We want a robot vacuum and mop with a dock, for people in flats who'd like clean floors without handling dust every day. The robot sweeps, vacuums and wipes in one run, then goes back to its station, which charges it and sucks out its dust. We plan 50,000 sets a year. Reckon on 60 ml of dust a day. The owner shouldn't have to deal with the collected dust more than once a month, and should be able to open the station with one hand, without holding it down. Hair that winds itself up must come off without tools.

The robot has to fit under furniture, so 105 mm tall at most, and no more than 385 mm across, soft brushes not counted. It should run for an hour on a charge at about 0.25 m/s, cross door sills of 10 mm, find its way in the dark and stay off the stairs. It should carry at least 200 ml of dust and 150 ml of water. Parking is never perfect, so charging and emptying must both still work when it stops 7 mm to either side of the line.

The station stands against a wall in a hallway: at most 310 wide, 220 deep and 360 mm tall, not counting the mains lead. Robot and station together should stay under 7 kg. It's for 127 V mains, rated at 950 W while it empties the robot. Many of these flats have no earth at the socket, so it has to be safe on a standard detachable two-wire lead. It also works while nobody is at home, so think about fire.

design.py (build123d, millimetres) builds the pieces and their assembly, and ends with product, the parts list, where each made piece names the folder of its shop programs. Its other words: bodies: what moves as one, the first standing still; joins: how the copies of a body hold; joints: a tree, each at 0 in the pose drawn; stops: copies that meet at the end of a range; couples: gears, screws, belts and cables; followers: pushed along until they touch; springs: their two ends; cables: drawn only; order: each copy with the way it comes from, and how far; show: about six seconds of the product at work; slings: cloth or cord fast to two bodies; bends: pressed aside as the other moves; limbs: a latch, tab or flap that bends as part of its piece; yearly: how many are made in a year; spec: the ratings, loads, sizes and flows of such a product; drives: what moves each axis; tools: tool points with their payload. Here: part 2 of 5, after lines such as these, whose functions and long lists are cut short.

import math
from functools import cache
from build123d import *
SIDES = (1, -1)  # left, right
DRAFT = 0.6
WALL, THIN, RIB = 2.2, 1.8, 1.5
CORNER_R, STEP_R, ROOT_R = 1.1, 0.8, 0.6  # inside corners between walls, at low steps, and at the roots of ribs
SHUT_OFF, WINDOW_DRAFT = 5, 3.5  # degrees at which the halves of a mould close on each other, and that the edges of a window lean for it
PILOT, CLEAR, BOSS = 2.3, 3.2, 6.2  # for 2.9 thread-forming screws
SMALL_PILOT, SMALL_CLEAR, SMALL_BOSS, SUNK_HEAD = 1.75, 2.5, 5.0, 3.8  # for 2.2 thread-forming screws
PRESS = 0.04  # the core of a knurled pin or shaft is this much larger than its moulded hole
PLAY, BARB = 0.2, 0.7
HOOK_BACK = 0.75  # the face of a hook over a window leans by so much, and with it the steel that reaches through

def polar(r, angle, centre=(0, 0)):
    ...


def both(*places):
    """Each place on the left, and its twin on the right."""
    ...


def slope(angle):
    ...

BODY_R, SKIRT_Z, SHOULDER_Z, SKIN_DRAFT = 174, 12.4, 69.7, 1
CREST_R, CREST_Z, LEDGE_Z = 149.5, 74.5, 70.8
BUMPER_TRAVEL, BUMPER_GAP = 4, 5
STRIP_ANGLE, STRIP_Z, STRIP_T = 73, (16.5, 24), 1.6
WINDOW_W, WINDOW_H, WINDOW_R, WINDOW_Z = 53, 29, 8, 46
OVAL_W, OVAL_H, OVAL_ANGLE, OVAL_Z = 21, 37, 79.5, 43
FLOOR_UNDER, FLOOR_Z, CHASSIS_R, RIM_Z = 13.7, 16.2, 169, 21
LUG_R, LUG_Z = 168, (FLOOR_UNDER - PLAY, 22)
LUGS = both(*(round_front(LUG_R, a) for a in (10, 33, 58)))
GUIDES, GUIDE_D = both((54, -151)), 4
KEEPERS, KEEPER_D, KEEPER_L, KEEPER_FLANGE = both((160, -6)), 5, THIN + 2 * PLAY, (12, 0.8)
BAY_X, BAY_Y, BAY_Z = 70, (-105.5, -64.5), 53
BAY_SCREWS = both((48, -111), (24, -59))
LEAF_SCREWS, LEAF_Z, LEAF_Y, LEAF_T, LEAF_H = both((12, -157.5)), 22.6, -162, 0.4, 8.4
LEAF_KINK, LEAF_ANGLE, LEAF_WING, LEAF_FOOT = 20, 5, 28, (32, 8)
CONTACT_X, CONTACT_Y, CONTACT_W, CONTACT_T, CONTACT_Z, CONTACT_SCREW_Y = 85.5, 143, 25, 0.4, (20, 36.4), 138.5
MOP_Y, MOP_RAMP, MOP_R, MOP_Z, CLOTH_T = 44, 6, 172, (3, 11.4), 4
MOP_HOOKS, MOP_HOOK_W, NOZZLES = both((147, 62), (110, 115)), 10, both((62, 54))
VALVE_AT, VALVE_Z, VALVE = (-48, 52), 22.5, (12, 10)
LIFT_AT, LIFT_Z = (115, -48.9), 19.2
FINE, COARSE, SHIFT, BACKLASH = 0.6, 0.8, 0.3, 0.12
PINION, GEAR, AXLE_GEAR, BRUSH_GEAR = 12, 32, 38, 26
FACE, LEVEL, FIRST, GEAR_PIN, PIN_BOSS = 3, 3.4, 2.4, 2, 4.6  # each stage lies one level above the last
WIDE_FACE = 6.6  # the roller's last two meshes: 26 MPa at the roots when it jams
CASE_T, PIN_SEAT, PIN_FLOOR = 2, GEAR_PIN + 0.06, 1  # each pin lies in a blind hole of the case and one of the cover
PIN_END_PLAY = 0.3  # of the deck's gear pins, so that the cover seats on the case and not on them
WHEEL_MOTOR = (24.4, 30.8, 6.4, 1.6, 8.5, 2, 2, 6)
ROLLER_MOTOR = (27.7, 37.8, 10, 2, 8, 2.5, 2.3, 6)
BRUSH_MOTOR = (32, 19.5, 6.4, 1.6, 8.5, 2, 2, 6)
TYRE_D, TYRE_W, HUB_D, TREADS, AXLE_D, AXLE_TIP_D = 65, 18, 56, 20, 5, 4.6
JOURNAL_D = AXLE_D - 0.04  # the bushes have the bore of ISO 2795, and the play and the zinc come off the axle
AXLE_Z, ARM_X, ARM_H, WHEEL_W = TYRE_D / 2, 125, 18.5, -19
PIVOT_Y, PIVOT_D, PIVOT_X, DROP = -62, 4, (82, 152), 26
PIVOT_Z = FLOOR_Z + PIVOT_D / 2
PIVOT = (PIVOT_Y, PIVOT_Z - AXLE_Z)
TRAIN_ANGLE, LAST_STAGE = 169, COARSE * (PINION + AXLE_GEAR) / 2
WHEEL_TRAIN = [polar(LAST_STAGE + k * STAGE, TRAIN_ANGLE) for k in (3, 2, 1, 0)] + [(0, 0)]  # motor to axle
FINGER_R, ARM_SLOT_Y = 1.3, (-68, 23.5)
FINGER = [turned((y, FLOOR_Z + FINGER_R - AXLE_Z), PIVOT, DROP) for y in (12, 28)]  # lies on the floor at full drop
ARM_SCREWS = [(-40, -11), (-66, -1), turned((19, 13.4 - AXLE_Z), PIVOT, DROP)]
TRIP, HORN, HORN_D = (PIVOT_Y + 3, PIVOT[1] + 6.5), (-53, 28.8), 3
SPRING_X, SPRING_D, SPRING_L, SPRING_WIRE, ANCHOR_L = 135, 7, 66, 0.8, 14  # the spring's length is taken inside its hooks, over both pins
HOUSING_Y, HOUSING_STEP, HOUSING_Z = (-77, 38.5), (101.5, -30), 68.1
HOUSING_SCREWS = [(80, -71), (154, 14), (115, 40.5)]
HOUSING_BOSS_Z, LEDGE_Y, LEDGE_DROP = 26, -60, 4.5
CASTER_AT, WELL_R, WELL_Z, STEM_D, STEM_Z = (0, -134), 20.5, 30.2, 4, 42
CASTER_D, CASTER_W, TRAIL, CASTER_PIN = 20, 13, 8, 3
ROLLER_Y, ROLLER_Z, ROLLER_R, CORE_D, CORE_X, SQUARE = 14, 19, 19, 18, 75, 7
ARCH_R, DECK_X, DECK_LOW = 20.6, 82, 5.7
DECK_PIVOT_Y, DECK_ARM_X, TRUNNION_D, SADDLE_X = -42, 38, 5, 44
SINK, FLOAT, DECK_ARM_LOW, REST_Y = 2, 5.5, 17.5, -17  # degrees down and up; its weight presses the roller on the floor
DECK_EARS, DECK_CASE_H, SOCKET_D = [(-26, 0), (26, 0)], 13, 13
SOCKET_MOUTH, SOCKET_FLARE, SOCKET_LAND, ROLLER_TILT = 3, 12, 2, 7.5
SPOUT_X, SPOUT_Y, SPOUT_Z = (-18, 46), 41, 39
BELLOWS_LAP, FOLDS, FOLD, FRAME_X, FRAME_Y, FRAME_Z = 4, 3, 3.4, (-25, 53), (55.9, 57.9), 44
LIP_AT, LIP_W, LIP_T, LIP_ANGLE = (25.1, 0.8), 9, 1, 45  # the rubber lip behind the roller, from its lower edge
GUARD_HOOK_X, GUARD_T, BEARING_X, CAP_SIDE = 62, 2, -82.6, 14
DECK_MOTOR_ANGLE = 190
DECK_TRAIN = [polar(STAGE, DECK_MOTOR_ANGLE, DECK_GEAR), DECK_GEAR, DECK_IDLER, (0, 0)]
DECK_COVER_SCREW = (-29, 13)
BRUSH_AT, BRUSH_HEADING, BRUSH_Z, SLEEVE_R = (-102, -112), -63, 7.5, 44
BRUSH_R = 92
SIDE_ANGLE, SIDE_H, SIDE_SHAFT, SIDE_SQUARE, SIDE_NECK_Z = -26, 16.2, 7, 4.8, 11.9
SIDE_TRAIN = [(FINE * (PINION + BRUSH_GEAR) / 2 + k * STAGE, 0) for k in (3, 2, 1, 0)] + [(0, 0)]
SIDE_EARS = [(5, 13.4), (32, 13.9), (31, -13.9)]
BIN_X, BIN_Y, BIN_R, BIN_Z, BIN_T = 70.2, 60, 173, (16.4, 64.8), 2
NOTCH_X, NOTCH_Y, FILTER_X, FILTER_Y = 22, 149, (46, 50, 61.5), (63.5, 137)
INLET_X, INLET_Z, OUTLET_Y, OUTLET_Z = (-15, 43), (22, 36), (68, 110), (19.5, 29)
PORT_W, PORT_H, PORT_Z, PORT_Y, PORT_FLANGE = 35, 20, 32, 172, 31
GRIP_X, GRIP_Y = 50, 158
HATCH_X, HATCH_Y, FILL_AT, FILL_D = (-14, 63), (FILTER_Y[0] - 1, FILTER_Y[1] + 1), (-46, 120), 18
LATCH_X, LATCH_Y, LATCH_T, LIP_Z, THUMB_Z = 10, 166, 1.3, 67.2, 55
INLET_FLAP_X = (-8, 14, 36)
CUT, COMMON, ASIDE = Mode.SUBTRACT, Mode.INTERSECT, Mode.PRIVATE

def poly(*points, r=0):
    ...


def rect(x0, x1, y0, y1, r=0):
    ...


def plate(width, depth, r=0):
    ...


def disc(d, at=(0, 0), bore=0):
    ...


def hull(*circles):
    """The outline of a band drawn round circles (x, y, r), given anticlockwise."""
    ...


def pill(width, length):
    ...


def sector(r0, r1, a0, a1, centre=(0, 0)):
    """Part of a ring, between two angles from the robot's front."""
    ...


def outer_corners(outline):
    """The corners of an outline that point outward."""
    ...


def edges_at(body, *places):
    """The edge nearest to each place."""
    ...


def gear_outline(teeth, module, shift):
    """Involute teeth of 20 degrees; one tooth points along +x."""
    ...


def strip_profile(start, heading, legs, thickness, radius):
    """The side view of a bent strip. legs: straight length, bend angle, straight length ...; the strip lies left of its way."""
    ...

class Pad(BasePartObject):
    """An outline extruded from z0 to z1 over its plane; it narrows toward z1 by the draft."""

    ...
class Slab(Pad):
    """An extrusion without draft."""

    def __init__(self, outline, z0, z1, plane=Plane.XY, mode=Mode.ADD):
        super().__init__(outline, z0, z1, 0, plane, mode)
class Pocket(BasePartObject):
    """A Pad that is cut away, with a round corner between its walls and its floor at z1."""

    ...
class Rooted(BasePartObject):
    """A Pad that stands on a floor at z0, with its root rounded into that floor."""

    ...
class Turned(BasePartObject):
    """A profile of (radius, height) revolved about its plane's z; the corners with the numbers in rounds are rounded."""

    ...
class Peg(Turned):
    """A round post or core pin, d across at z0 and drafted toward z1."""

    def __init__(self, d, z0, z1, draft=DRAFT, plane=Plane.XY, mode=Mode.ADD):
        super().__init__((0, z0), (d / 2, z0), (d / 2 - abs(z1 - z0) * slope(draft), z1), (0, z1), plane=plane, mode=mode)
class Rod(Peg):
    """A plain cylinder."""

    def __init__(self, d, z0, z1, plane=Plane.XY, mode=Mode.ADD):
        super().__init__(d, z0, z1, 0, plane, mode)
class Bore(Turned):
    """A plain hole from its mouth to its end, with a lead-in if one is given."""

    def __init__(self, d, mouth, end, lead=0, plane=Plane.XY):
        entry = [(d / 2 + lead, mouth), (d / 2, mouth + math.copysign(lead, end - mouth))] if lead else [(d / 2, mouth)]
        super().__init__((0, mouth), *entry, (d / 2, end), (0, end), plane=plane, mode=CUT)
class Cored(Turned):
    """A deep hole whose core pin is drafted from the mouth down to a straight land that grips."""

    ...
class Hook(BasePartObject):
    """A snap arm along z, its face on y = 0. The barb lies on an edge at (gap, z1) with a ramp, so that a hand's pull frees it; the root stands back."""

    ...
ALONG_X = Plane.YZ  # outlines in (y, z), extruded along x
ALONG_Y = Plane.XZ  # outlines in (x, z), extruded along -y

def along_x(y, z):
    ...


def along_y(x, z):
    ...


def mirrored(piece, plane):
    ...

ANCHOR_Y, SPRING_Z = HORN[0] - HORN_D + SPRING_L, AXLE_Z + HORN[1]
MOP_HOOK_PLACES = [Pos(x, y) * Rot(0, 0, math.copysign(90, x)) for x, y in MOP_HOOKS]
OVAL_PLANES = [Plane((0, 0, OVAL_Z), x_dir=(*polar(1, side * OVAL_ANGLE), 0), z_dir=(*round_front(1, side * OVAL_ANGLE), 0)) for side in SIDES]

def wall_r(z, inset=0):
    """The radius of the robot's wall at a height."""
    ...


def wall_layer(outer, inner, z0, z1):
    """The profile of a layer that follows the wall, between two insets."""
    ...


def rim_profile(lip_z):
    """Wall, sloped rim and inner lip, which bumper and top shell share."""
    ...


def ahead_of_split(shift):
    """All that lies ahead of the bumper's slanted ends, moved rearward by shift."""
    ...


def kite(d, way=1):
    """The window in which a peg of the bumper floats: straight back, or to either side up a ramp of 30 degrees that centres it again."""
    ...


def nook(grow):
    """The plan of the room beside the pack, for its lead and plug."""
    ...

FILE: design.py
@cache
def make_bumper():
    with BuildPart() as bumper:
        Turned(*rim_profile(LEDGE_Z + PLAY), rounds=(-2, -1))
        Pad(ahead_of_split(0), SKIRT_Z - 1, CREST_Z + 1, mode=COMMON)
        for x, y in LUGS:
            Pad(hull((x, y, SMALL_BOSS / 2), (x * 1.022, y * 1.022, 1.4)), *LUG_Z[::-1])
        with Locations(*LUGS):
            Bore(SMALL_PILOT, LUG_Z[0], LUG_Z[1] - 1.4, 0.3)
        with Locations((0, 0, WINDOW_Z)):
            Slab(plate(WINDOW_W, WINDOW_H, WINDOW_R), BODY_R - 8, BODY_R + 1, ALONG_Y, CUT)
        for plane in OVAL_PLANES:
            Pad(pill(OVAL_W + 0.8, OVAL_H + 0.8), BODY_R + 0.2, BODY_R - 4, 30, plane, CUT)
    return bumper.part


@cache
def make_bumper_strip():
    with BuildPart() as strip:
        Turned(*wall_layer(-STRIP_T, -0.05, *STRIP_Z))
        Slab(sector(BODY_R - 5, BODY_R + 5, -STRIP_ANGLE, STRIP_ANGLE), *STRIP_Z, mode=COMMON)
    return strip.part


@cache
def make_front_window():
    z0, z1 = WINDOW_Z - WINDOW_H / 2 - 3, WINDOW_Z + WINDOW_H / 2 + 3
    with BuildPart() as window:
        for (outer, inner), grow in (((0.15, WALL + 0.05), -0.3), ((WALL + 0.05, WALL + 1.25), 4)):  # the pane, and its flange
            with BuildPart():
                Turned(*wall_layer(outer, inner, z0, z1))
                with Locations((0, 0, WINDOW_Z)):
                    Slab(plate(WINDOW_W + grow, WINDOW_H + grow, WINDOW_R + grow / 2), BODY_R - 10, BODY_R + 1, ALONG_Y, COMMON)
    return window.part


@cache
def make_side_lens():
    """Drawn as if it looked forward. The right one is"""
    with BuildPart() as lens:
        Turned(*wall_layer(WALL + 0.05, WALL + 1.45, SKIRT_Z, SHOULDER_Z))
        with Locations((0, 0, OVAL_Z)):
            Slab(pill(OVAL_W + 3, OVAL_H + 3), BODY_R - 10, BODY_R, ALONG_Y, COMMON)
    return lens.part

@cache
def make_bumper_retainer():
    """Screwed under the bumper. Its pegs float in the floor's windows, and its ends on two flanged bushes."""
    low, edge = LUG_Z[0] - THIN, wall_r(LUG_Z[0], WALL + 0.3)
    with BuildSketch() as outline:
        add(sector(LUG_R - 4.5, edge, -89.5, 89.5))
        for x, y in GUIDES:
            add(hull((x, y, 3.6), (x * 1.035, y * 1.035, 4.4)))
        for x, y in KEEPERS:
            add(rect(x * 0.95, x * 1.04, y - BUMPER_TRAVEL - 6, y + 5.5, 2))
        with Locations(*KEEPERS):
            add(kite(KEEPER_D + 0.3, -1), mode=CUT)
    with BuildPart() as retainer:
        Slab(outline.sketch, low, LUG_Z[0])
        Turned((edge - 1.5, low), (edge + 0.5, low), (edge + 0.5, low + 1.2), mode=CUT)
        with Locations(*LUGS):
            Bore(SMALL_CLEAR, low, LUG_Z[0], (SUNK_HEAD - SMALL_CLEAR) / 2)
        with Locations(*GUIDES):
            Turned((0, LUG_Z[0]), (GUIDE_D / 2, LUG_Z[0]), (GUIDE_D / 2, FLOOR_Z - 0.5), (GUIDE_D / 2 - 0.3, FLOOR_Z - 0.2), (0, FLOOR_Z - 0.2))
    return retainer.part


LEAF_BEND = 1.6
LEAF_RELIEF_R = WELL_R + 2.5  # round the caster's well
LEAF_BAND = (LEAF_BEND + LEAF_T + 1, LEAF_H)  # the wings, above the foot


@cache
def make_bumper_spring():
    """A leaf with two wings that push the bumper forward. The origin lies under its foot, in its front face."""
    turn = LEAF_BEND + LEAF_T
    with BuildPart() as leaf:
        Slab(strip_profile((0, turn + 1), -90, (1, 90, LEAF_FOOT[1] - turn), LEAF_T, LEAF_BEND), -LEAF_FOOT[0] / 2, LEAF_FOOT[0] / 2, ALONG_X)
        Slab(strip_profile((0, 0), 0, (LEAF_KINK, -LEAF_ANGLE, LEAF_WING), LEAF_T, LEAF_BEND), *LEAF_BAND)
        mirror(about=Plane.YZ)
        with Locations(*[(x, y - LEAF_Y) for x, y in LEAF_SCREWS]):
            Bore(SMALL_CLEAR, 0, LEAF_T)
        Slab(disc(2 * LEAF_RELIEF_R, (0, CASTER_AT[1] - LEAF_Y)), 0, LEAF_T, mode=CUT)
    return leaf.part


CONTACT_BEND, CONTACT_TAIL, EYE_Y, EYE_D = 0.6, 8, 5.5, 1.6  # the lead is soldered into the tail's eye
CONTACT_LEGS = (CONTACT_Y - CONTACT_SCREW_Y + CONTACT_TAIL - CONTACT_BEND - CONTACT_T, 90, CONTACT_Z[1] - CONTACT_Z[0] - CONTACT_BEND - CONTACT_T)


@cache
def make_robot_contact():
    """A pad so wide that the robot may dock 8 mm aside. The origin lies at the screw."""
    with BuildPart() as contact:
        Slab(strip_profile((-CONTACT_TAIL, 0), 0, CONTACT_LEGS, CONTACT_T, CONTACT_BEND), -CONTACT_W / 2, CONTACT_W / 2, ALONG_X)
        Bore(SMALL_CLEAR, 0, CONTACT_T)
        with Locations((0, -EYE_Y)):
            Bore(EYE_D, 0, CONTACT_T)
    return contact.part


@cache
def make_battery_cover():
    with BuildSketch() as outline:
        add(rect(-BAY_X - 2.5, BAY_X + 2.5, BAY_Y[0] - 2.5, BAY_Y[1] + 2.5, 5))
        add(nook(2))
        for x, y in BAY_SCREWS:
            add(hull((x, y, 3.6), (x, y + math.copysign(6, sum(BAY_Y) / 2 - y), 6)))
        with Locations(*BAY_SCREWS):
            Circle(SMALL_CLEAR / 2, mode=CUT)
    with BuildPart() as cover:
        Slab(outline.sketch, FLOOR_UNDER - THIN, FLOOR_UNDER)
        with Locations((0, sum(BAY_Y) / 2)):
            with GridLocations(34, 0, 4, 1):
                Slab(plate(RIB, BAY_Y[1] - BAY_Y[0] - 0.6), FLOOR_UNDER, FLOOR_UNDER + 0.6)  # the pack lies on these, and they centre the cover
    return cover.part


def mop_outline(inset, front=MOP_Y):
    with BuildSketch(mode=ASIDE) as s:
        Circle(MOP_R - inset)
        add(rect(-200, 200, front + inset, 200), mode=COMMON)
        fillet(s.vertices().group_by(Axis.Y)[0], 5 - inset)
    return s.sketch


def mop_ramp(inset, floor=MOP_Z[0], r=0):
    """The side view of the tray above a floor; its front leans so that it rides over a sill."""
    front = [(MOP_Y + inset + MOP_RAMP * (1 - 1.1 * (z - MOP_Z[0]) / (MOP_Z[1] - MOP_Z[0])), z) for z in (FLOOR_Z, floor)]
    return poly(*front, (200, floor), (200, FLOOR_Z), r=r)


MOP_DRAFT, MOP_HOOK_Z, MOP_HOOK_RAMP = 4, FLOOR_Z + 0.02, 38
MOP_HOOK_WINDOW = rect(-MOP_HOOK_W / 2 - 1.1, MOP_HOOK_W / 2 + 1.1, -HOOK_BACK, 2.4)
CLOTH = mop_outline(1, MOP_Y + MOP_RAMP)


@cache
def make_mop_plate():
    """A ribbed tray that snaps under the floor."""
    top = MOP_Z[0] + THIN
    with BuildPart() as mop:
        Pad(mop_outline(0), *MOP_Z[::-1], MOP_DRAFT)
        Slab(mop_ramp(0), -200, 200, ALONG_X, COMMON)
        with BuildPart(mode=CUT):
            Pocket(mop_outline(THIN), MOP_Z[1], top, MOP_DRAFT, mode=Mode.ADD)
            Slab(mop_ramp(THIN + 0.5, top, CORNER_R), -200, 200, ALONG_X, COMMON)
        Pad(rect(-20, 20, MOP_R - 8, MOP_R + 2), MOP_Z[1], top, 10, mode=CUT)  # a fingertip peels it off here
        for x in (-100, -36, 36, 100):
            Rooted(rect(x - 0.7, x + 0.7, MOP_Y + 12, math.sqrt(MOP_R ** 2 - x ** 2) - 18), top, FLOOR_UNDER, r=ROOT_R)
        with Locations(*NOZZLES):
            Peg(8, top, FLOOR_UNDER - 1)
            Peg(5.4, FLOOR_UNDER - 1, MOP_Z[0], 5, mode=CUT)
        with Locations(*MOP_HOOK_PLACES):
            Hook(MOP_HOOK_W, top, MOP_HOOK_Z, PLAY, MOP_HOOK_RAMP, back=HOOK_BACK)
            Slab(MOP_HOOK_WINDOW, MOP_Z[0], top, mode=CUT)
    return mop.part


@cache
def make_mop_cloth():
    """1 mm thicker than the room under the plate: it takes the weight that the wheels' springs leave over, 3 N dry and 5 N with a full tank."""
    with BuildPart() as cloth:
        Slab(CLOTH, 0, CLOTH_T)
    return cloth.part


# ---------------------------------------------------------------- gears

def pinion(bore):
    with BuildPart() as gear:
        Slab(gear_outline(PINION, FINE, SHIFT), 0, LEVEL)
        Bore(bore - PRESS, 0, LEVEL, 0.2)
    return gear.part


@cache
def make_motor_pinion():
    return pinion(WHEEL_MOTOR[6])


@cache
def make_roller_pinion():
    return pinion(ROLLER_MOTOR[6])


def cluster(module, top):
    with BuildPart() as gear:
        Slab(gear_outline(GEAR, FINE, -SHIFT), 0, FACE)
        Slab(gear_outline(PINION, module, SHIFT), FACE, top)
        Bore(GEAR_PIN + 0.1, 0, top, 0.2)
    return gear.part


CLUSTER_H, FINAL_H = FACE + 3.6, FACE + 6.1


@cache
def make_cluster_gear():
    """32 and 12 teeth; wheels and side brush share it."""
    return cluster(FINE, CLUSTER_H)


@cache
def make_final_gear():
    """32 fine teeth and 12 coarse ones."""
    return cluster(COARSE, FINAL_H)


@cache
def make_deck_gear():
    """32 teeth, and 12 wide ones for the roller's idler."""
    return cluster(FINE, FACE + WIDE_FACE + 0.6)


GEAR_POCKET_D, GEAR_WEB = 14.4, 2.4


@cache
def make_idler_gear():
    """Like all gears it is greased at assembly."""
    with BuildPart() as gear:
        Slab(gear_outline(GEAR, FINE, -SHIFT), 0, WIDE_FACE)
        Pad(disc(GEAR_POCKET_D, bore=GEAR_PIN + 4), WIDE_FACE, GEAR_WEB, 2, mode=CUT)
        Bore(GEAR_PIN + 0.1, 0, WIDE_FACE, 0.2)
    return gear.part


AXLE_GEAR_W, AXLE_HEX, AXLE_HEAD = 5.5, 7, 2.5
AXLE_GEAR_Z = FIRST + 3 * LEVEL


@cache
def make_axle_gear():
    with BuildPart() as gear:
        Slab(gear_outline(AXLE_GEAR, COARSE, -SHIFT), 0, AXLE_GEAR_W)
        Pad(disc(24, bore=11.6), AXLE_GEAR_W, 2.4, 2, mode=CUT)
        with BuildSketch(Plane.XY.offset(AXLE_GEAR_W)):
            RegularPolygon(AXLE_HEX / 2 + 0.03, 6, major_radius=False)
        extrude(amount=-AXLE_HEAD, mode=CUT)
        Bore(JOURNAL_D - PRESS, 0, AXLE_GEAR_W, 0.3)
    return gear.part


def phases(train, teeth):
    """The angle at which each gear of a train stands, so that its teeth mesh. teeth: (driver, follower) of each stage."""
    angles = [0]
    for a, b, (driver, follower) in zip(train, train[1:], teeth):
        line = math.degrees(math.atan2(b[1] - a[1], b[0] - a[0]))
        angles.append(line + 180 + 180 / follower - (angles[-1] - line) * driver / follower)
    return angles


WHEEL_STAGES = [(PINION, GEAR)] * 3 + [(PINION, AXLE_GEAR)]
DECK_STAGES = [(PINION, GEAR), (PINION, GEAR), (GEAR, GEAR)]
SIDE_STAGES = [(PINION, GEAR)] * 3 + [(PINION, BRUSH_GEAR)]


def motor_screws(motor, at, angle):
    """The two screws of a motor's face, square to the line of its gear train."""
    return [polar(motor[4], angle + way * 90, at) for way in SIDES]


def motor_seat(motor, at, angle):
    with BuildSketch(mode=ASIDE) as seat:
        add(disc(motor[2] + 0.1, at))
        with Locations(*motor_screws(motor, at, angle)):
            Circle(motor[5] / 2 + 0.1)
    return seat.sketch


# ---------------------------------------------------------------- wheel module

def arm_outline(inset):
    return hull((0, 0, 18.4 - inset), (*WHEEL_TRAIN[0], 13.5 - inset), (*PIVOT, 4.6 - inset))


def arm_lugs():
    """Stop finger and screw ear, which stand outside the case's wall."""
    with BuildSketch(mode=ASIDE) as lugs:
        add(hull((*FINGER[0], FINGER_R), (*FINGER[1], FINGER_R)))
        add(hull((*ARM_SCREWS[2], SMALL_BOSS / 2), (ARM_SCREWS[2][0] * 0.7, ARM_SCREWS[2][1] * 0.7, 3.2)))
        add(poly(FINGER[0], (ARM_SCREWS[2][0] * 0.7, ARM_SCREWS[2][1] * 0.7), polar(2, DROP, ARM_SCREWS[2]), polar(12, DROP, FINGER[0])))  # the ear props the finger
    return lugs.sketch


HORN_EAR = hull((*HORN, 3.5), (HORN[0] - 2, HORN[1] - 8, 5))  # case and cover carry the spring's pin between them
BUSH_D, BUSH_L, BUSH_Z = 9, 5, (-6, AXLE_GEAR_Z - PLAY)


@cache
def make_left_arm_case():
    """The gear case that is also the swing arm; z runs outward from the motor's face."""
    with BuildPart() as case:
        Pad(arm_outline(0), 0, ARM_H)
        Pad(arm_lugs(), 0, ARM_H)
        Slab(HORN_EAR, 0, CASE_T)
        Pocket(arm_outline(THIN), ARM_H, CASE_T)
        with Locations(HORN):
            Peg(HORN_D + 3, 0, -PIN_FLOOR, 3)
            Bore(HORN_D + 0.06, CASE_T, 0, 0.3)
        with Locations(PIVOT):
            Peg(PIVOT_D + 4, CASE_T, ARM_H)
            Bore(PIVOT_D + 0.12, 0, 3.3, 0.3)
            Peg(PIVOT_D + 0.6, ARM_H, 3.3, mode=CUT)
        with Locations(*ARM_SCREWS[:2]):
            Peg(SMALL_BOSS, CASE_T, ARM_H)
        with Locations(*ARM_SCREWS):
            Cored(SMALL_PILOT, ARM_H, ARM_H - 8.2, 0.3)
            Peg(2.6, 0, ARM_H - 9.8, mode=CUT)
        for floor, z in zip((0, CASE_T), BUSH_Z):
            Rooted(disc(BUSH_D + 3.8), floor, z)
        Peg(BUSH_D - 1.8, *BUSH_Z[::-1], mode=CUT)
        for z, way in zip(BUSH_Z, SIDES):
            Cored(BUSH_D - 2 * PRESS, z, z + way * BUSH_L, 0.3)  # hub and gear shut the bushes in
        for k, at in enumerate(WHEEL_TRAIN[1:4]):
            with Locations(at):
                Peg(PIN_BOSS, CASE_T, FIRST + k * LEVEL - 0.15)
                Cored(PIN_SEAT, FIRST + k * LEVEL - 0.15, PIN_FLOOR, 0.2)
        with Locations(TRIP):
            Peg(3.2, 0, LIFT_AT[0] - ARM_X - 6.5)  # trips the lift switch
        Slab(motor_seat(WHEEL_MOTOR, WHEEL_TRAIN[0], TRAIN_ANGLE), 0, CASE_T, mode=CUT)
    return case.part


@cache
def make_right_arm_case():
    return mirrored(make_left_arm_case(), Plane.XY)


@cache
def make_left_arm_cover():
    top = ARM_H + CASE_T
    with BuildPart() as cover:
        Slab(arm_outline(0.2), ARM_H, top)
        Slab(HORN_EAR, ARM_H, top)
        Slab(hull((*ARM_SCREWS[2], SMALL_BOSS / 2), (ARM_SCREWS[2][0] * 0.7, ARM_SCREWS[2][1] * 0.7, 3)), ARM_H, top)
        with Locations(PIVOT):
            Peg(PIVOT_D + 3.8, top, 148.5 - ARM_X - PLAY, 2)
            Cored(PIVOT_D + 0.12, ARM_H, top + 3, 0.3)
        for k, at in enumerate(WHEEL_TRAIN[1:4]):
            low = FIRST + k * LEVEL + (CLUSTER_H if k < 2 else FINAL_H) + 0.1
            with Locations(at):
                Peg(PIN_BOSS, ARM_H, low)
                Peg(PIN_BOSS, top, top + 2, 3)
                Cored(PIN_SEAT, low, top + 2 - PIN_FLOOR, 0.2)
        with Locations(HORN):
            Peg(HORN_D + 3, top, top + PIN_FLOOR, 3)
            Bore(HORN_D + 0.06, ARM_H, top, 0.3)
        with Locations(*ARM_SCREWS):
            Bore(SMALL_CLEAR, ARM_H, top)
    return cover.part


@cache
def make_right_arm_cover():
    return mirrored(make_left_arm_cover(), Plane.XY)


AXLE_L = AXLE_GEAR_Z + AXLE_GEAR_W - AXLE_HEAD - WHEEL_W - 2.6
AXLE_KNURL = 8
AXLE_SHANK = ((0, -AXLE_L), (AXLE_TIP_D / 2 - 0.5, -AXLE_L), (AXLE_TIP_D / 2, 0.8 - AXLE_L), (AXLE_TIP_D / 2, AXLE_KNURL + 1.8 - AXLE_L), (JOURNAL_D / 2, AXLE_KNURL + 2.2 - AXLE_L), (JOURNAL_D / 2, 0))


@cache
def make_axle():
    """The hexagon head sits in the gear, the knurled tip in the hub; the tip is stepped down, so that its crests pass the bushes."""
    with BuildPart() as axle:
        Turned(*AXLE_SHANK, (0, 0))
        with BuildSketch():
            RegularPolygon(AXLE_HEX / 2, 6, major_radius=False)
        extrude(amount=AXLE_HEAD)
    return axle.part


@cache
def make_wheel_hub():
    """z runs from the closed inner face toward the arm."""
    seat = BUSH_Z[0] - WHEEL_W - PLAY
    with BuildPart() as hub:
        Peg(HUB_D, 0, TYRE_W)
        Pocket(disc(HUB_D - 4.2), TYRE_W, 2)
        with PolarLocations(0, 6):
            Rooted(rect(3, HUB_D / 2 - 1.5, -0.7, 0.7), 2, 9, r=ROOT_R)
        Rooted(disc(AXLE_D + 4.6), 2, seat)
        Rooted(disc(BUSH_D + 9, bore=BUSH_D + 5.4), 2, TYRE_W - 0.5, 1)  # hair shield round the bush's boss
        Cored(AXLE_TIP_D - 0.08, seat, 2, 0.4, 5.5)
    return hub.part


@cache
def make_tyre():
    with BuildPart() as tyre:
        Rod(TYRE_D, 0, TYRE_W)
        chamfer(tyre.edges().filter_by(GeomType.CIRCLE), 1)
        Peg(HUB_D, 0, TYRE_W, mode=CUT)
        for start, z0, z1 in ((0, 0, TYRE_W / 2 - 1), (180 / TREADS, TYRE_W, TYRE_W / 2 + 1)):
            with PolarLocations(TYRE_D / 2, TREADS, start + 90 / TREADS):
                Pad(plate(3.6, 3.4), z0, z1, 1.5, mode=CUT)
    return tyre.part


def housing_outline(inset):
    (x0, x1), (y0, y1), (xs, ys) = PIVOT_X, HOUSING_Y, HOUSING_STEP
    with BuildSketch(mode=ASIDE) as s:
        add(poly((x0 + inset, y0 + inset), (x1 - inset, y0 + inset), (x1 - inset, y1 - inset), (xs + inset, y1 - inset), (xs + inset, ys - inset), (x0 + inset, ys - inset)))
        fillet([v for v in s.vertices() if v.X < xs or v.Y > 0], 4.5 - inset)
        fillet(s.vertices().sort_by_distance((xs + inset, ys - inset, 0))[0], CORNER_R + inset)
        fillet(s.vertices().group_by(Axis.X)[-1].sort_by(Axis.Y)[0], 10 - inset)  # the bumper sways past this corner
    return s.sketch


SPRING_Y = HORN[0] - HORN_D / 2


def housing_ways():
    """What is cut out of the left wheel housing: the spring's slot, the seat of its anchor pin, the pivot pin's notches and the way of the leads."""
    anchor = Pos(SPRING_X, ANCHOR_Y)
    with BuildSketch(mode=ASIDE) as notch:
        add(disc(PIVOT_D + 0.04, (PIVOT_Y, PIVOT_Z)))
        add(poly((PIVOT_Y - 2.3, FLOOR_Z), (PIVOT_Y + 2.3, FLOOR_Z), (PIVOT_Y + 2.02, PIVOT_Z), (PIVOT_Y - 2.02, PIVOT_Z)))
    return (anchor * Pad(rect(-SPRING_D / 2 - 0.9, SPRING_D / 2 + 0.9, -SPRING_L, 5, 1), SPRING_Z - 6, HOUSING_Z, mode=ASIDE),
            anchor * Pad(plate(ANCHOR_L + 0.3, HORN_D), SPRING_Z - HORN_D / 2, HOUSING_Z, -WINDOW_DRAFT, mode=ASIDE),
            Slab(notch.sketch, PIVOT_X[0] - 1, PIVOT_X[1] + 1, ALONG_X, ASIDE),
            Pad(rect(PIVOT_X[0] - 1.5, PIVOT_X[0] + 4, -52.5, -39.5), FLOOR_Z, 30, WINDOW_DRAFT, mode=ASIDE))


@cache
def make_left_wheel_housing():
    roof = HOUSING_Z - THIN
    with BuildPart() as room:
        Pad(housing_outline(THIN), FLOOR_Z, roof)
        Pad(rect(0, BODY_R, -BODY_R, LEDGE_Y + THIN), HOUSING_Z, roof - LEDGE_DROP, mode=CUT)
        fillet(room.edges().filter_by_position(Axis.Z, roof - LEDGE_DROP - 0.1, roof + 0.1), CORNER_R)
    with BuildPart() as housing:
        Pad(housing_outline(0), FLOOR_Z, HOUSING_Z)
        fillet(housing.edges().group_by(Axis.Z)[-1], 1.5)
        Pocket(rect(0, BODY_R, -BODY_R, LEDGE_Y), HOUSING_Z + 1, HOUSING_Z - LEDGE_DROP)  # the wall sensor's lead lies on this ledge
        with Locations(*HOUSING_SCREWS):
            Peg(BOSS + 0.4, FLOOR_Z, HOUSING_BOSS_Z)
        add(room.part, mode=CUT)
        with Locations(*HOUSING_SCREWS):
            Bore(PILOT, FLOOR_Z, HOUSING_BOSS_Z, 0.4)
        with Locations((SPRING_X, ANCHOR_Y)):  # the spring is hooked on through a slot in the roof, and its anchor pin dropped into two cradles
            Pad(plate(ANCHOR_L + 4, HORN_D + 4), roof, SPRING_Z - HORN_D / 2 - THIN)
        with Locations((ARM_X + 12, FINGER[1][0])):
            Pad(plate(8, 2.4), roof, AXLE_Z + FINGER[1][1] + FINGER_R - 0.1)  # upper stop, which carries the robot
        for way in housing_ways():
            add(way, mode=CUT)
    return housing.part


@cache
def make_right_wheel_housing():
    return mirrored(make_left_wheel_housing(), Plane.YZ)


@cache
def make_wheel_spring():
    with BuildPart() as spring:
        Slab(disc(SPRING_D, bore=SPRING_D - 2 * SPRING_WIRE), 0, SPRING_L)
        for z in (HORN_D / 2, SPRING_L - HORN_D / 2):
            Slab(rect(-SPRING_D, SPRING_D, -HORN_D / 2, HORN_D / 2), z - HORN_D / 2, z + HORN_D / 2, mode=CUT)
    return spring.part


# ---------------------------------------------------------------- caster

FORK_Z, CHEEK_X = WELL_Z - 9, CASTER_W / 2 + 0.25
STEM_L = STEM_Z + 0.1 - FORK_Z - 0.5
STEM = ((0, -STEM_L), (STEM_D / 2 - 0.4, -STEM_L), (STEM_D / 2, 0.7 - STEM_L), (STEM_D / 2, 0), (3.5, 0), (3.5, 1.2), (3.1, 1.6), (0, 1.6))


@cache
def make_caster_fork():
    """Its cheeks lead as skids of 33 degrees: they lift the nose over a sill of up to 12 mm, and leave the roller a step of 3.4."""
    axle = CASTER_D / 2
    cheek = poly((-16, FORK_Z + 1.5), (-15.8, 13), (-1, 3.4), (TRAIL + 1, 3.4), (TRAIL + 4, axle - 2), (14, FORK_Z + 1.5), r=0.8)
    with BuildPart() as fork:
        Rod(2 * WELL_R - 4, FORK_Z, FORK_Z + 2)
        Rooted(disc(STEM_D + 4.6), FORK_Z + 2, WELL_Z - 0.05)
        with PolarLocations(0, 4, 45):
            Rooted(rect(3, 15, -0.7, 0.7), FORK_Z + 2, FORK_Z + 6, r=ROOT_R)
        for side in SIDES:
            with BuildPart():
                Rooted(rect(side * (CHEEK_X - 0.1), side * (CHEEK_X + 2.3), -20, 20), FORK_Z, 0)
                Slab(cheek, side * (CHEEK_X - 2), side * (CHEEK_X + 4), ALONG_X, COMMON)
                Rod(2 * WELL_R - 4, 0, FORK_Z, mode=COMMON)
        Bore(CASTER_PIN - PRESS, -12, 12, plane=along_x(TRAIL, axle))
        Bore(STEM_D - 0.08, WELL_Z - 0.05, FORK_Z, 0.3)
    return fork.part


@cache
def make_caster_roller():
    r, half = CASTER_D / 2, CASTER_W / 2
    with BuildPart() as roller:
        with BuildSketch(Plane.XZ):
            with BuildLine():
                Polyline((r - 1.4, half), (0, half), (0, -half), (r - 1.4, -half))
                ThreePointArc((r - 1.4, -half), (r, 0), (r - 1.4, half))
            make_face()
        revolve(axis=Axis.Z)
        for side in SIDES:
            Pad(disc(CASTER_D - 6, bore=CASTER_PIN + 4), side * half, side, 2, mode=CUT)
            Peg(CASTER_PIN + 0.15, 0, side * half, -DRAFT, mode=CUT)
    return roller.part


@cache
def make_caster_stem():
    with BuildPart() as stem:
        Turned(*STEM)
    return stem.part


# ---------------------------------------------------------------- brush deck

ROLLER_AXIS = along_x(ROLLER_Y, ROLLER_Z)
ARCH_OUT = ARCH_R + 2
GUARD_HOOKS = [Pos(x, ROLLER_Y + way * (ARCH_OUT + 1.2)) * Rot(0, 0, 90 + way * 90) for x in (GUARD_HOOK_X, -GUARD_HOOK_X) for way in SIDES]
GUARD_HOOK_W, GUARD_HOOK_Z, GUARD_HOOK_GAP = 8, ROLLER_Z + 0.02, 0.3
GUARD_HOOK_WINDOW = rect(-GUARD_HOOK_W / 2 - 1.2, GUARD_HOOK_W / 2 + 1.2, -HOOK_BACK, 2.4)
POCKET_X = BEARING_X - 7
LIP_X = CORE_X + 0.5
GUARD_FRONT, GUARD_LOW, RAMP_X, RAMP_TIP = ROLLER_Y - 26.4, DECK_LOW - GUARD_T, GUARD_HOOK_X - 8, (6.6, 6.7)
GUARD_LIP = rect(-LIP_X, LIP_X, 0, LIP_W, 0.6)


def spout_outline(inset):
    return rect(SPOUT_X[0] + inset, SPOUT_X[1] - inset, ROLLER_Z + inset, SPOUT_Z - inset, CORNER_R)

@cache
def make_brush_deck():
    """The hood over the roller, with its spout and the two arms that it floats on."""
    def plan(inset):
        return rect(-DECK_X + inset, DECK_X - inset, ROLLER_Y - ARCH_OUT + inset, ROLLER_Y + ARCH_OUT - inset)

    half, top = CAP_SIDE / 2, ROLLER_Z + CAP_SIDE / 2
    with BuildPart() as room:
        Slab(hull((ROLLER_Y, ROLLER_Z, ARCH_R), (ROLLER_Y, 0, ARCH_R + 0.2)), -DECK_X, DECK_X, ALONG_X)
        Pad(rect(2 - DECK_X, DECK_X - 2, -20, 50), DECK_LOW - 1, 50, mode=COMMON)
        fillet([edge for edge in room.edges() if abs(edge.center().X) > CORE_X and edge.center().Z > DECK_LOW], STEP_R)
    with BuildPart() as deck:
        Rod(2 * ARCH_OUT, -DECK_X, DECK_X, ROLLER_AXIS)
        Pad(rect(-DECK_X, DECK_X, -20, 50), ROLLER_Z, 50, mode=COMMON)
        Pad(plan(0), ROLLER_Z, DECK_LOW)
        Pad(rect(*SPOUT_X, ROLLER_Y, SPOUT_Y), ROLLER_Z, SPOUT_Z)
        with BuildPart() as root:  # the spout's sides run round into the hood
            Rod(2 * ARCH_OUT, -DECK_X, DECK_X, ROLLER_AXIS)
            Pad(rect(*SPOUT_X, -20, 50), ROLLER_Z, 50)
            Slab(rect(ROLLER_Y, 50, ROLLER_Z, SPOUT_Z), SPOUT_X[0] - 2, SPOUT_X[1] + 2, ALONG_X, COMMON)
            fillet(root.edges().filter_by(GeomType.ELLIPSE), ROOT_R)
            Pad(rect(-DECK_X, DECK_X, ROLLER_Y, SPOUT_Y), ROLLER_Z, SPOUT_Z, mode=COMMON)
        for z in (top + 2, DECK_LOW):
            Pad(rect(POCKET_X - 2, 1 - DECK_X, ROLLER_Y - half - 2.2, ROLLER_Y + half + 2.2), ROLLER_Z, z)
        roots = [(-DECK_X, ROLLER_Y + side * (half + 2.2), z) for side in SIDES for z in (ROLLER_Z - 5, ROLLER_Z + 5)]
        fillet(edges_at(deck, *roots, (-DECK_X, ROLLER_Y, top + 2)), STEP_R)
        for side in SIDES:
            arm = rect(side * (DECK_ARM_X - 1.3), side * (DECK_ARM_X + 1.3), DECK_PIVOT_Y - TRUNNION_D / 2 - 0.5, ROLLER_Y - ARCH_R + 2)
            Pad(arm, ROLLER_Z, ROLLER_Z + 8)
            Slab(arm, ROLLER_Z, DECK_ARM_LOW)
            Rod(TRUNNION_D, side * DECK_ARM_X, side * (SADDLE_X + 3), along_x(DECK_PIVOT_Y, ROLLER_Z))
            Rod(TRUNNION_D + 0.4, side * DECK_ARM_X, side * (SADDLE_X - 2), along_x(DECK_PIVOT_Y, ROLLER_Z))
        for y, _ in DECK_EARS:
            Rod(SMALL_BOSS, DECK_X - 7, DECK_X, along_x(ROLLER_Y + y, ROLLER_Z))
            Slab(rect(DECK_X - 7, DECK_X, ROLLER_Y + y, ROLLER_Y + y * 0.8), ROLLER_Z - 1.2, ROLLER_Z + 1.2)
            Bore(SMALL_PILOT, DECK_X, DECK_X - 6, 0.3, along_x(ROLLER_Y + y, ROLLER_Z))
        with Locations(*GUARD_HOOKS):
            Slab(poly((0.3, ROLLER_Z), (2, ROLLER_Z), (2, ROLLER_Z - 2.8), (1.2, ROLLER_Z - 2.8), (0.3, ROLLER_Z - 1)), -4, 4, ALONG_X)  # catches for the guard
        add(room.part, mode=CUT)
        Pad(spout_outline(THIN), -SPOUT_Y, -ROLLER_Y, plane=ALONG_Y, mode=CUT)
        Pad(rect(POCKET_X - 0.2, 5 - DECK_X, ROLLER_Y - half - 0.3, ROLLER_Y + half + 0.3, ROOT_R), DECK_LOW, top + 0.05, mode=CUT)
        Slab(hull((ROLLER_Y, ROLLER_Z, SOCKET_D / 2 + 0.5), (ROLLER_Y, 0, SOCKET_D / 2 + 0.9)), DECK_X - 3, DECK_X + 1, ALONG_X, CUT)
    return deck.part


@cache
def make_brush_guard():
    low, front, seat, (reach, rise) = GUARD_LOW, GUARD_FRONT, polar(LIP_W, LIP_ANGLE, LIP_AT), RAMP_TIP
    with BuildPart() as guard:
        Pad(rect(POCKET_X - 3, DECK_X - 0.3, front, ROLLER_Y + 26.4, 3), DECK_LOW, low, 20)
        Slab(rect(-CORE_X - 3, CORE_X + 3, ROLLER_Y - 14.5, ROLLER_Y + 14.5, 2), low, DECK_LOW, mode=CUT)
        Slab(poly((front + 1.4, low), (front + 1.4, DECK_LOW), (front - reach + 1, low + rise), (front - reach, low + rise), (front - reach + 0.1, low + rise - 1.3)),
             -RAMP_X, RAMP_X, ALONG_X)  # a sill lifts the deck by this ramp
        Slab(poly((seat[0] - 2, DECK_LOW - 0.5), (seat[0] + 1.4, DECK_LOW - 0.5), (seat[0] + 1.2, seat[1]), seat), -LIP_X, LIP_X, ALONG_X)  # seat of the lip
        Slab(poly(LIP_AT, seat, (LIP_AT[0], seat[1])), -LIP_X - 0.2, LIP_X + 0.2, ALONG_X, CUT)
        with Locations((BEARING_X - 3.5, ROLLER_Y)):
            Pad(plate(2, 10), DECK_LOW, ROLLER_Z - CAP_SIDE / 2 - 0.05)  # holds the bearing cap up
        with Locations((0, ROLLER_Y)):
            with GridLocations(2 * (DECK_X - 3.2), 2 * (ARCH_R - 2.5), 2, 2):
                Slab(plate(2, 4.8), DECK_LOW, DECK_LOW + 2.6)  # these stand in the deck's corners
        with Locations(*GUARD_HOOKS):
            Hook(GUARD_HOOK_W, DECK_LOW, GUARD_HOOK_Z, GUARD_HOOK_GAP, back=HOOK_BACK)
            Slab(GUARD_HOOK_WINDOW, low, DECK_LOW, mode=CUT)
    return guard.part


@cache
def make_guard_lip():
    """It meets the floor as the roller sinks in, and leads the grit up to the spout."""
    with BuildPart() as lip:
        Slab(GUARD_LIP, 0, LIP_T)
    return lip.part


SPOUT_W, SPOUT_H, BELLOWS_L = SPOUT_X[1] - SPOUT_X[0], SPOUT_Z - ROLLER_Z, FRAME_Y[0] - SPOUT_Y + BELLOWS_LAP


def folds(grow):
    """The room in the bellows, grown all round: a cuff and the folds."""
    step = (BELLOWS_L - BELLOWS_LAP - 1.5) / (2 * FOLDS)
    rows = [(0, 0), *((BELLOWS_LAP + k * step, FOLD * (k % 2)) for k in range(2 * FOLDS + 1)), (BELLOWS_L, 0)]
    with BuildPart(mode=ASIDE) as room:
        loft([Pos(0, 0, z) * plate(SPOUT_W + 2 * (out + grow), SPOUT_H + 2 * (out + grow), 0.5 + out + grow).face() for z, out in rows], ruled=True)
    return room.part


@cache
def make_bellows():
    """Soft TPE of 20 Shore A, so that the deck floats. Its cuff is primed and glued on the spout, its flange on the fixed frame. z runs rearward from its front edge."""
    with BuildPart() as sleeve:
        add(folds(1))
        Slab(plate(SPOUT_W + 5.4, SPOUT_H + 5.2, 2), BELLOWS_L - 1, BELLOWS_L)
        add(folds(-0.1), mode=CUT)
    return sleeve.part


INLET_WAY = rect(*INLET_X, *INLET_Z, 2)
INLET_GASKET, INLET_GASKET_T = rect(INLET_X[0] - 3.5, INLET_X[1] + 3.5, INLET_Z[0] - 3.5, INLET_Z[1] + 3.5, 3) - INLET_WAY, 3.5


@cache
def make_inlet_frame():
    """Stands in two grooves of the chassis, so that the seal on the bin lies still while the deck floats."""
    with BuildPart() as frame:
        Slab(rect(*FRAME_X, FLOOR_Z, FRAME_Z, 1.5) - INLET_WAY, -FRAME_Y[1], -FRAME_Y[0], ALONG_Y)
        Pad(rect(FRAME_X[0] + 4, FRAME_X[1] - 4, FRAME_Z - 1.8, FRAME_Z - 0.2), -FRAME_Y[0], 2 - FRAME_Y[0], plane=ALONG_Y)  # stiffens its top
    return frame.part


@cache
def make_inlet_gasket():
    """Soft foam: the bin squeezes it by 1 mm with about 3 N."""
    with BuildPart() as gasket:
        Slab(INLET_GASKET, 0, INLET_GASKET_T)
    return gasket.part


def deck_case_outline(inset):
    motor, gear = DECK_TRAIN[:2]
    return hull((0, 0, 12.8 - inset), (*DECK_EARS[1], 3.4 - inset), (*gear, 12.6 - inset), (*motor, 13.6 - inset), (*DECK_EARS[0], 3.4 - inset))


@cache
def make_deck_gear_case():
    with BuildPart() as case:
        Pad(deck_case_outline(0), 0, DECK_CASE_H)
        Pocket(deck_case_outline(THIN), DECK_CASE_H, CASE_T, r=STEP_R)
        with Locations(*DECK_EARS, DECK_COVER_SCREW):
            Peg(SMALL_BOSS + 0.6, CASE_T, DECK_CASE_H)
        with Locations(*DECK_EARS):
            Cored(SMALL_CLEAR, DECK_CASE_H, 0)
        with Locations(DECK_COVER_SCREW):
            Bore(SMALL_PILOT, DECK_CASE_H, DECK_CASE_H - 5.5, 0.3)
            Peg(SMALL_CLEAR, 0, DECK_CASE_H - 7, 1, mode=CUT)
        Peg(SOCKET_D + 3.6, CASE_T, FIRST + LEVEL - 0.15)
        Peg(SOCKET_D + 0.32, FIRST + LEVEL - 0.15, 0, mode=CUT)
        for k, at in enumerate(DECK_TRAIN[1:3]):
            with Locations(at):
                Peg(PIN_BOSS, CASE_T, FIRST + k * LEVEL - 0.15)
                Cored(PIN_SEAT, FIRST + k * LEVEL - 0.15, PIN_FLOOR, 0.2)
        Slab(motor_seat(ROLLER_MOTOR, DECK_TRAIN[0], DECK_MOTOR_ANGLE), 0, CASE_T, mode=CUT)
    return case.part


@cache
def make_deck_gear_cover():
    top = DECK_CASE_H + CASE_T
    with BuildPart() as cover:
        Slab(deck_case_outline(0.1), DECK_CASE_H, top)
        with Locations(*DECK_TRAIN[1:3]):
            Rod(PIN_BOSS, DECK_CASE_H - 0.3, DECK_CASE_H)
            Peg(PIN_BOSS, top, top + PIN_END_PLAY + PIN_FLOOR, 3)
            Bore(PIN_SEAT, DECK_CASE_H - 0.3, top + PIN_END_PLAY, 0.2)
        Rod(9, DECK_CASE_H - 0.4, DECK_CASE_H)
        Bore(5 + PLAY, DECK_CASE_H - 0.4, top, 0.3)
        with Locations(*DECK_EARS, DECK_COVER_SCREW):
            Bore(SMALL_CLEAR, DECK_CASE_H, top)
    return cover.part


@cache
def make_roller_gear():
    """Its hub runs in the gear case and takes the roller's square end on a short land; the flared mouth lets the roller tilt out."""
    z, socket = FIRST + LEVEL, plate(SQUARE + 0.35, SQUARE + 0.35, 0.6)
    with BuildPart() as gear:
        Slab(gear_outline(GEAR, FINE, SHIFT), z, z + WIDE_FACE)
        Pad(disc(GEAR_POCKET_D + 0.6, bore=7), z + WIDE_FACE, z + GEAR_WEB, 2, mode=CUT)
        Peg(SOCKET_D, z, -SOCKET_MOUTH)
        Rod(5, z + WIDE_FACE, DECK_CASE_H + CASE_T)
        Pad(socket, 0, z, mode=CUT)
        Pad(socket, 0, -SOCKET_MOUTH, -SOCKET_FLARE, mode=CUT)
        Peg(2.2, DECK_CASE_H + CASE_T, z + 1.5, 1, mode=CUT)
    return gear.part


ROLLER_PHASE = phases(DECK_TRAIN, DECK_STAGES)[-1]
BLADE_T, BLADE_ROOT = 2, 5.6


def core_section():
    with BuildSketch(mode=ASIDE) as section:
        Circle(CORE_D / 2)
        Rectangle(SQUARE, SQUARE, mode=CUT)
        with PolarLocations(0, 4):
            add(rect(BLADE_ROOT, CORE_D, -BLADE_T / 2, BLADE_T / 2), mode=CUT)
    return section.sketch


@cache
def make_roller_core():
    with BuildPart() as core:
        Slab(core_section(), -CORE_X, CORE_X)
    return core.part


BLADE = plate(2 * CORE_X, ROLLER_R - BLADE_ROOT, 0.6)


@cache
def make_roller_blade():
    with BuildPart() as blade:
        Slab(BLADE, 0, BLADE_T)
    return blade.part


@cache
def make_bristle_strip():
    reach = ROLLER_R - BLADE_ROOT
    with BuildPart() as strip:
        Slab(rect(-CORE_X, CORE_X, -reach / 2, 3.6 - reach / 2), 0, BLADE_T)
        with Locations((0, 0, BLADE_T / 2)):
            with GridLocations(6, 0, 25, 1):
                Slab(poly((-1, 3.5 - reach / 2), (1, 3.5 - reach / 2), (2.4, reach / 2), (-2.4, reach / 2)), -0.9, 0.9)
    return strip.part


def roller_end(stub):
    """A flange with a square plug for the core; z runs outward from the core's end."""
    with BuildPart() as end:
        Rod(CORE_D + 4, 0, 2)
        Pad(plate(SQUARE - 0.05, SQUARE - 0.05, 0.4), 0, -9, 0.5)
        if stub:
            tip = DECK_X + SOCKET_LAND - CORE_X
            Pad(plate(SQUARE, SQUARE, 0.6), 2, tip)
            for z0, z1 in ((-9, 0), (tip, 2)):
                Peg(4, z0, z1, mode=CUT)
        else:
            nose = -BEARING_X - CORE_X - 0.4
            Peg(8, 2, nose, 2)
            Cored(4 - PRESS, nose, 0, 0.3, 5.5)
            Peg(3.6, -9, -2, mode=CUT)
    return end.part


@cache
def make_roller_drive_end():
    return roller_end(True)


@cache
def make_roller_idle_end():
    return roller_end(False)


FELT = disc(CORE_D + 4, bore=10)


@cache
def make_felt_ring():
    with BuildPart() as felt:
        Slab(FELT, 0, 2)
    return felt.part


@cache
def make_bearing_cap():
    """Seat of a 684 bearing, 4 x 9 x 4; z runs outward from the bearing's inner face."""
    with BuildPart() as cap:
        Pad(plate(CAP_SIDE, CAP_SIDE, 2.5), 0, 7)
        Cored(9 - 2 * PRESS, 0, 4, 0.3)
        Bore(7, 4, 5.5)
    return cap.part


# ---------------------------------------------------------------- side brush

SIDE_TOP = FLOOR_Z + SIDE_H
SIDE_MOTOR_Z = SIDE_TOP + CASE_T


def side_outline(inset):
    motor, last = SIDE_TRAIN[0], SIDE_TRAIN[3]
    return hull((0, 0, 10.6 - inset), (*last, 12.3 - inset), (*motor, 12.9 - inset), (*last, 12.3 - inset))


def side_level(k):
    """The upper face of stage k, counted down from the motor."""
    return SIDE_MOTOR_Z - FIRST - k * LEVEL


@cache
def make_side_gear_case():
    floor = FLOOR_Z + CASE_T
    with BuildPart() as case:
        Pad(side_outline(0), FLOOR_Z, SIDE_TOP)
        with Locations(*SIDE_EARS):
            Peg(SMALL_BOSS + 0.3, FLOOR_Z, SIDE_TOP)
        Pocket(side_outline(THIN), SIDE_TOP, floor, r=STEP_R)
        with Locations(*SIDE_EARS):
            Cored(SMALL_PILOT, SIDE_TOP, SIDE_TOP - 7, 0.3)
            Cored(SMALL_PILOT, FLOOR_Z, FLOOR_Z + 7.6, 0.3)
        Peg(SIDE_SHAFT + 4.1, FLOOR_Z, SIDE_NECK_Z)
        Rod(SIDE_SHAFT + 4, floor, side_level(3) - FACE - 0.1)
        Peg(SIDE_SHAFT + 0.3, side_level(3) - FACE - 0.1, SIDE_NECK_Z, mode=CUT)
        for k, at in enumerate(SIDE_TRAIN[1:4]):
            with Locations(at):
                Peg(PIN_BOSS, floor, side_level(k) - CLUSTER_H - 0.1)
                Cored(PIN_SEAT, side_level(k) - CLUSTER_H - 0.1, FLOOR_Z + PIN_FLOOR, 0.2)
    return case.part


@cache
def make_side_gear_cover():
    with BuildPart() as cover:
        Slab(side_outline(0.1), SIDE_TOP, SIDE_MOTOR_Z)
        with Locations(*SIDE_EARS):
            Rod(SMALL_BOSS + 0.3, SIDE_TOP, SIDE_MOTOR_Z)
            Bore(SMALL_CLEAR, SIDE_TOP, SIDE_MOTOR_Z)
        for k, at in enumerate(SIDE_TRAIN[1:4]):
            with Locations(at):
                Peg(PIN_BOSS, SIDE_TOP, side_level(k) + 0.15)
                Cored(PIN_SEAT, side_level(k) + 0.15, SIDE_MOTOR_Z - PIN_FLOOR, 0.2)
        Slab(motor_seat(BRUSH_MOTOR, SIDE_TRAIN[0], 0), SIDE_TOP, SIDE_MOTOR_Z, mode=CUT)
    return cover.part


BRUSH_PHASE = phases(SIDE_TRAIN, SIDE_STAGES)[-1]
HUB_Z = (BRUSH_Z - 2, SIDE_NECK_Z - PLAY)


def brush_bead(grow):
    """The profile of the bead on the square stub; the side brush's soft hub snaps over it, and a hand's pull frees it."""
    r = SIDE_SQUARE / 2 + 0.6 + grow
    return (0, BRUSH_Z), (r - 0.5, BRUSH_Z), (r, BRUSH_Z + 0.5), (r, BRUSH_Z + 0.9), (r - 0.8, BRUSH_Z + 1.7), (0, BRUSH_Z + 1.7)


@cache
def make_brush_gear():
    """The last gear, with the shaft and square stub of the side brush"""
    top = side_level(3)
    with BuildPart() as gear:
        with Locations(Rot(0, 0, SIDE_ANGLE + BRUSH_PHASE - BRUSH_HEADING)):
            Slab(gear_outline(BRUSH_GEAR, FINE, -SHIFT), top - FACE, top)
        Peg(SIDE_SHAFT + 0.06, top - FACE, HUB_Z[1])
        Pad(plate(SIDE_SQUARE, SIDE_SQUARE), HUB_Z[1], BRUSH_Z)
        Turned(*brush_bead(0))
        Peg(3.6, top, BRUSH_Z + 6, mode=CUT)
    return gear.part


TUFT_D, TUFT_SEAT = 3.4, 8


@cache
def make_side_brush():
    """A soft hub with two arms, whose sleeves hold the tufts."""
    axis = along_x(0, BRUSH_Z)
    with BuildPart() as hub:
        for z in HUB_Z:
            Peg(16, BRUSH_Z, z, 8)
        for side in SIDES:
            Rod(3.6, side * 6, side * (SLEEVE_R - TUFT_SEAT - 1), axis)
            Turned((0, side * (SLEEVE_R - TUFT_SEAT - 5)), (1.8, side * (SLEEVE_R - TUFT_SEAT - 5)), (3, side * (SLEEVE_R - TUFT_SEAT - 1)), (3, side * SLEEVE_R), (0, side * SLEEVE_R), plane=axis)
            Bore(TUFT_D - 0.3, side * SLEEVE_R, side * (SLEEVE_R - TUFT_SEAT), 0.3, axis)
        Pad(plate(SIDE_SQUARE + 0.1, SIDE_SQUARE + 0.1), HUB_Z[1], BRUSH_Z, mode=CUT)
        Turned(*brush_bead(0.02), mode=CUT)
    return hub.part


@cache
def make_tuft():
    """A bunch of nylon bristles that fans out and sinks to the floor; x runs outward from the sleeve's mouth."""
    with BuildPart() as tuft:
        for x, z, wide, high in ((0, 0, TUFT_D / 2, TUFT_D / 2), (BRUSH_R - SLEEVE_R, 2.4 - BRUSH_Z, 5, 2.4)):
            with BuildSketch(Plane((x, 0, z), x_dir=(0, 1, 0), z_dir=(1, 0, 0))):
                Ellipse(wide, high)
        loft()
        Rod(TUFT_D, -TUFT_SEAT, 0, ALONG_X)
    return tuft.part


# ---------------------------------------------------------------- bin, tank and fan duct

BIN_FLOOR = BIN_Z[0] + BIN_T
BIN_CORNER = CORNER_R + 0.6  # inside, at the rim; the draft takes 0.5 off it, down at the floor
BIN_TOP = BIN_Z[1] + BIN_T
DIVIDER_X = -NOTCH_X - BIN_T
INLET_STUDS = [(x, INLET_Z[1] + 4) for x in INLET_FLAP_X]


def bin_outline(inset, notch=True, r=3):
    with BuildSketch(mode=ASIDE) as s:
        Circle(BIN_R - inset)
        add(rect(inset - BIN_X, BIN_X - inset, BIN_Y + inset, 200), mode=COMMON)
        fillet(s.vertices(), r - inset)
        if notch:
            add(rect(-NOTCH_X - inset, NOTCH_X + inset, NOTCH_Y - inset, 200), mode=CUT)
            add(rect(-GRIP_X - inset, GRIP_X + inset, GRIP_Y - inset, 200), mode=CUT)  # room for a finger on each side of the port's flange
    return s.sketch


def bin_wall_y(z, inset=0):
    """Where the bin's front wall lies at a height."""
    return BIN_Y + inset + (BIN_Z[1] - z) * slope(DRAFT)


@cache
def make_bin():
    """The drawer: tank on the right, dust chamber in the middle, filter and clean air on the left."""
    with BuildSketch() as rooms:
        add(bin_outline(BIN_T, r=BIN_T + BIN_CORNER))
        add(rect(DIVIDER_X, DIVIDER_X + RIB, BIN_Y, NOTCH_Y), mode=CUT)
        add(rect(FILTER_X[0] - RIB, BIN_X, FILTER_Y[1], FILTER_Y[1] + RIB), mode=CUT)
        add(rect(FILTER_X[0] - RIB, FILTER_X[2] + 1, BIN_Y, FILTER_Y[0]), mode=CUT)
        for x in (FILTER_X[0] - RIB, FILTER_X[2] + 0.5):  # the filter's rails
            add(rect(x, x + RIB - 0.3, BIN_Y, FILTER_Y[0] + 5), mode=CUT)
            add(rect(x, x + RIB - 0.3, FILTER_Y[1] - 5, FILTER_Y[1] + 1), mode=CUT)
        seat = Vector(FILTER_X[0] - RIB, BIN_Y + BIN_T)  # the inlet's flap lies in this corner
        fillet([v for v in outer_corners(rooms) if (Vector(v) - seat).length > 1], BIN_CORNER)
    with BuildSketch() as plan:
        add(bin_outline(0))
        fillet([plan.vertices().sort_by_distance(at)[0] for at in both((NOTCH_X, NOTCH_Y), (GRIP_X, GRIP_Y))], ROOT_R)
    spigot = along_y(VALVE_AT[0], VALVE_Z)
    with BuildPart() as drawer:
        Pad(plan.sketch, *BIN_Z[::-1])
        Peg(5.2, BIN_Y + 1, VALVE_AT[1] + 1, 1, spigot)
        Pocket(rooms.sketch, BIN_Z[1], BIN_FLOOR)
        Bore(2.4, VALVE_AT[1], BIN_Y + 4, plane=spigot)
        Slab(rect(*INLET_X, *INLET_Z, 2), -BIN_Y - 4, -BIN_Y + 1, ALONG_Y, CUT)
        for x, z in INLET_STUDS:
            Bore(2.5, BIN_Y - 1, BIN_Y + 4, plane=along_y(x, z))
        with Locations((0, 0, PORT_Z)):
            Slab(plate(PORT_W - 2, PORT_H - 2, 2), -NOTCH_Y - 1, 4 - NOTCH_Y, ALONG_Y, CUT)
        Slab(rect(*OUTLET_Y, *OUTLET_Z, 2), BIN_X - 4, BIN_X + 1, ALONG_X, CUT)
    return drawer.part


def hatch_outline(grow):
    return rect(HATCH_X[0] - grow, HATCH_X[1] + grow, HATCH_Y[0] - grow, HATCH_Y[1] + grow, 4 + grow)


def latch_flanks():
    """The latch from behind: it narrows toward its ledge."""
    low = THUMB_Z - 2
    foot = LATCH_X - (BIN_TOP - low) * slope(WINDOW_DRAFT)
    return poly((-foot, low), (foot, low), (LATCH_X, BIN_TOP), (LATCH_X, LIP_Z + 2), (-LATCH_X, LIP_Z + 2), (-LATCH_X, BIN_TOP))
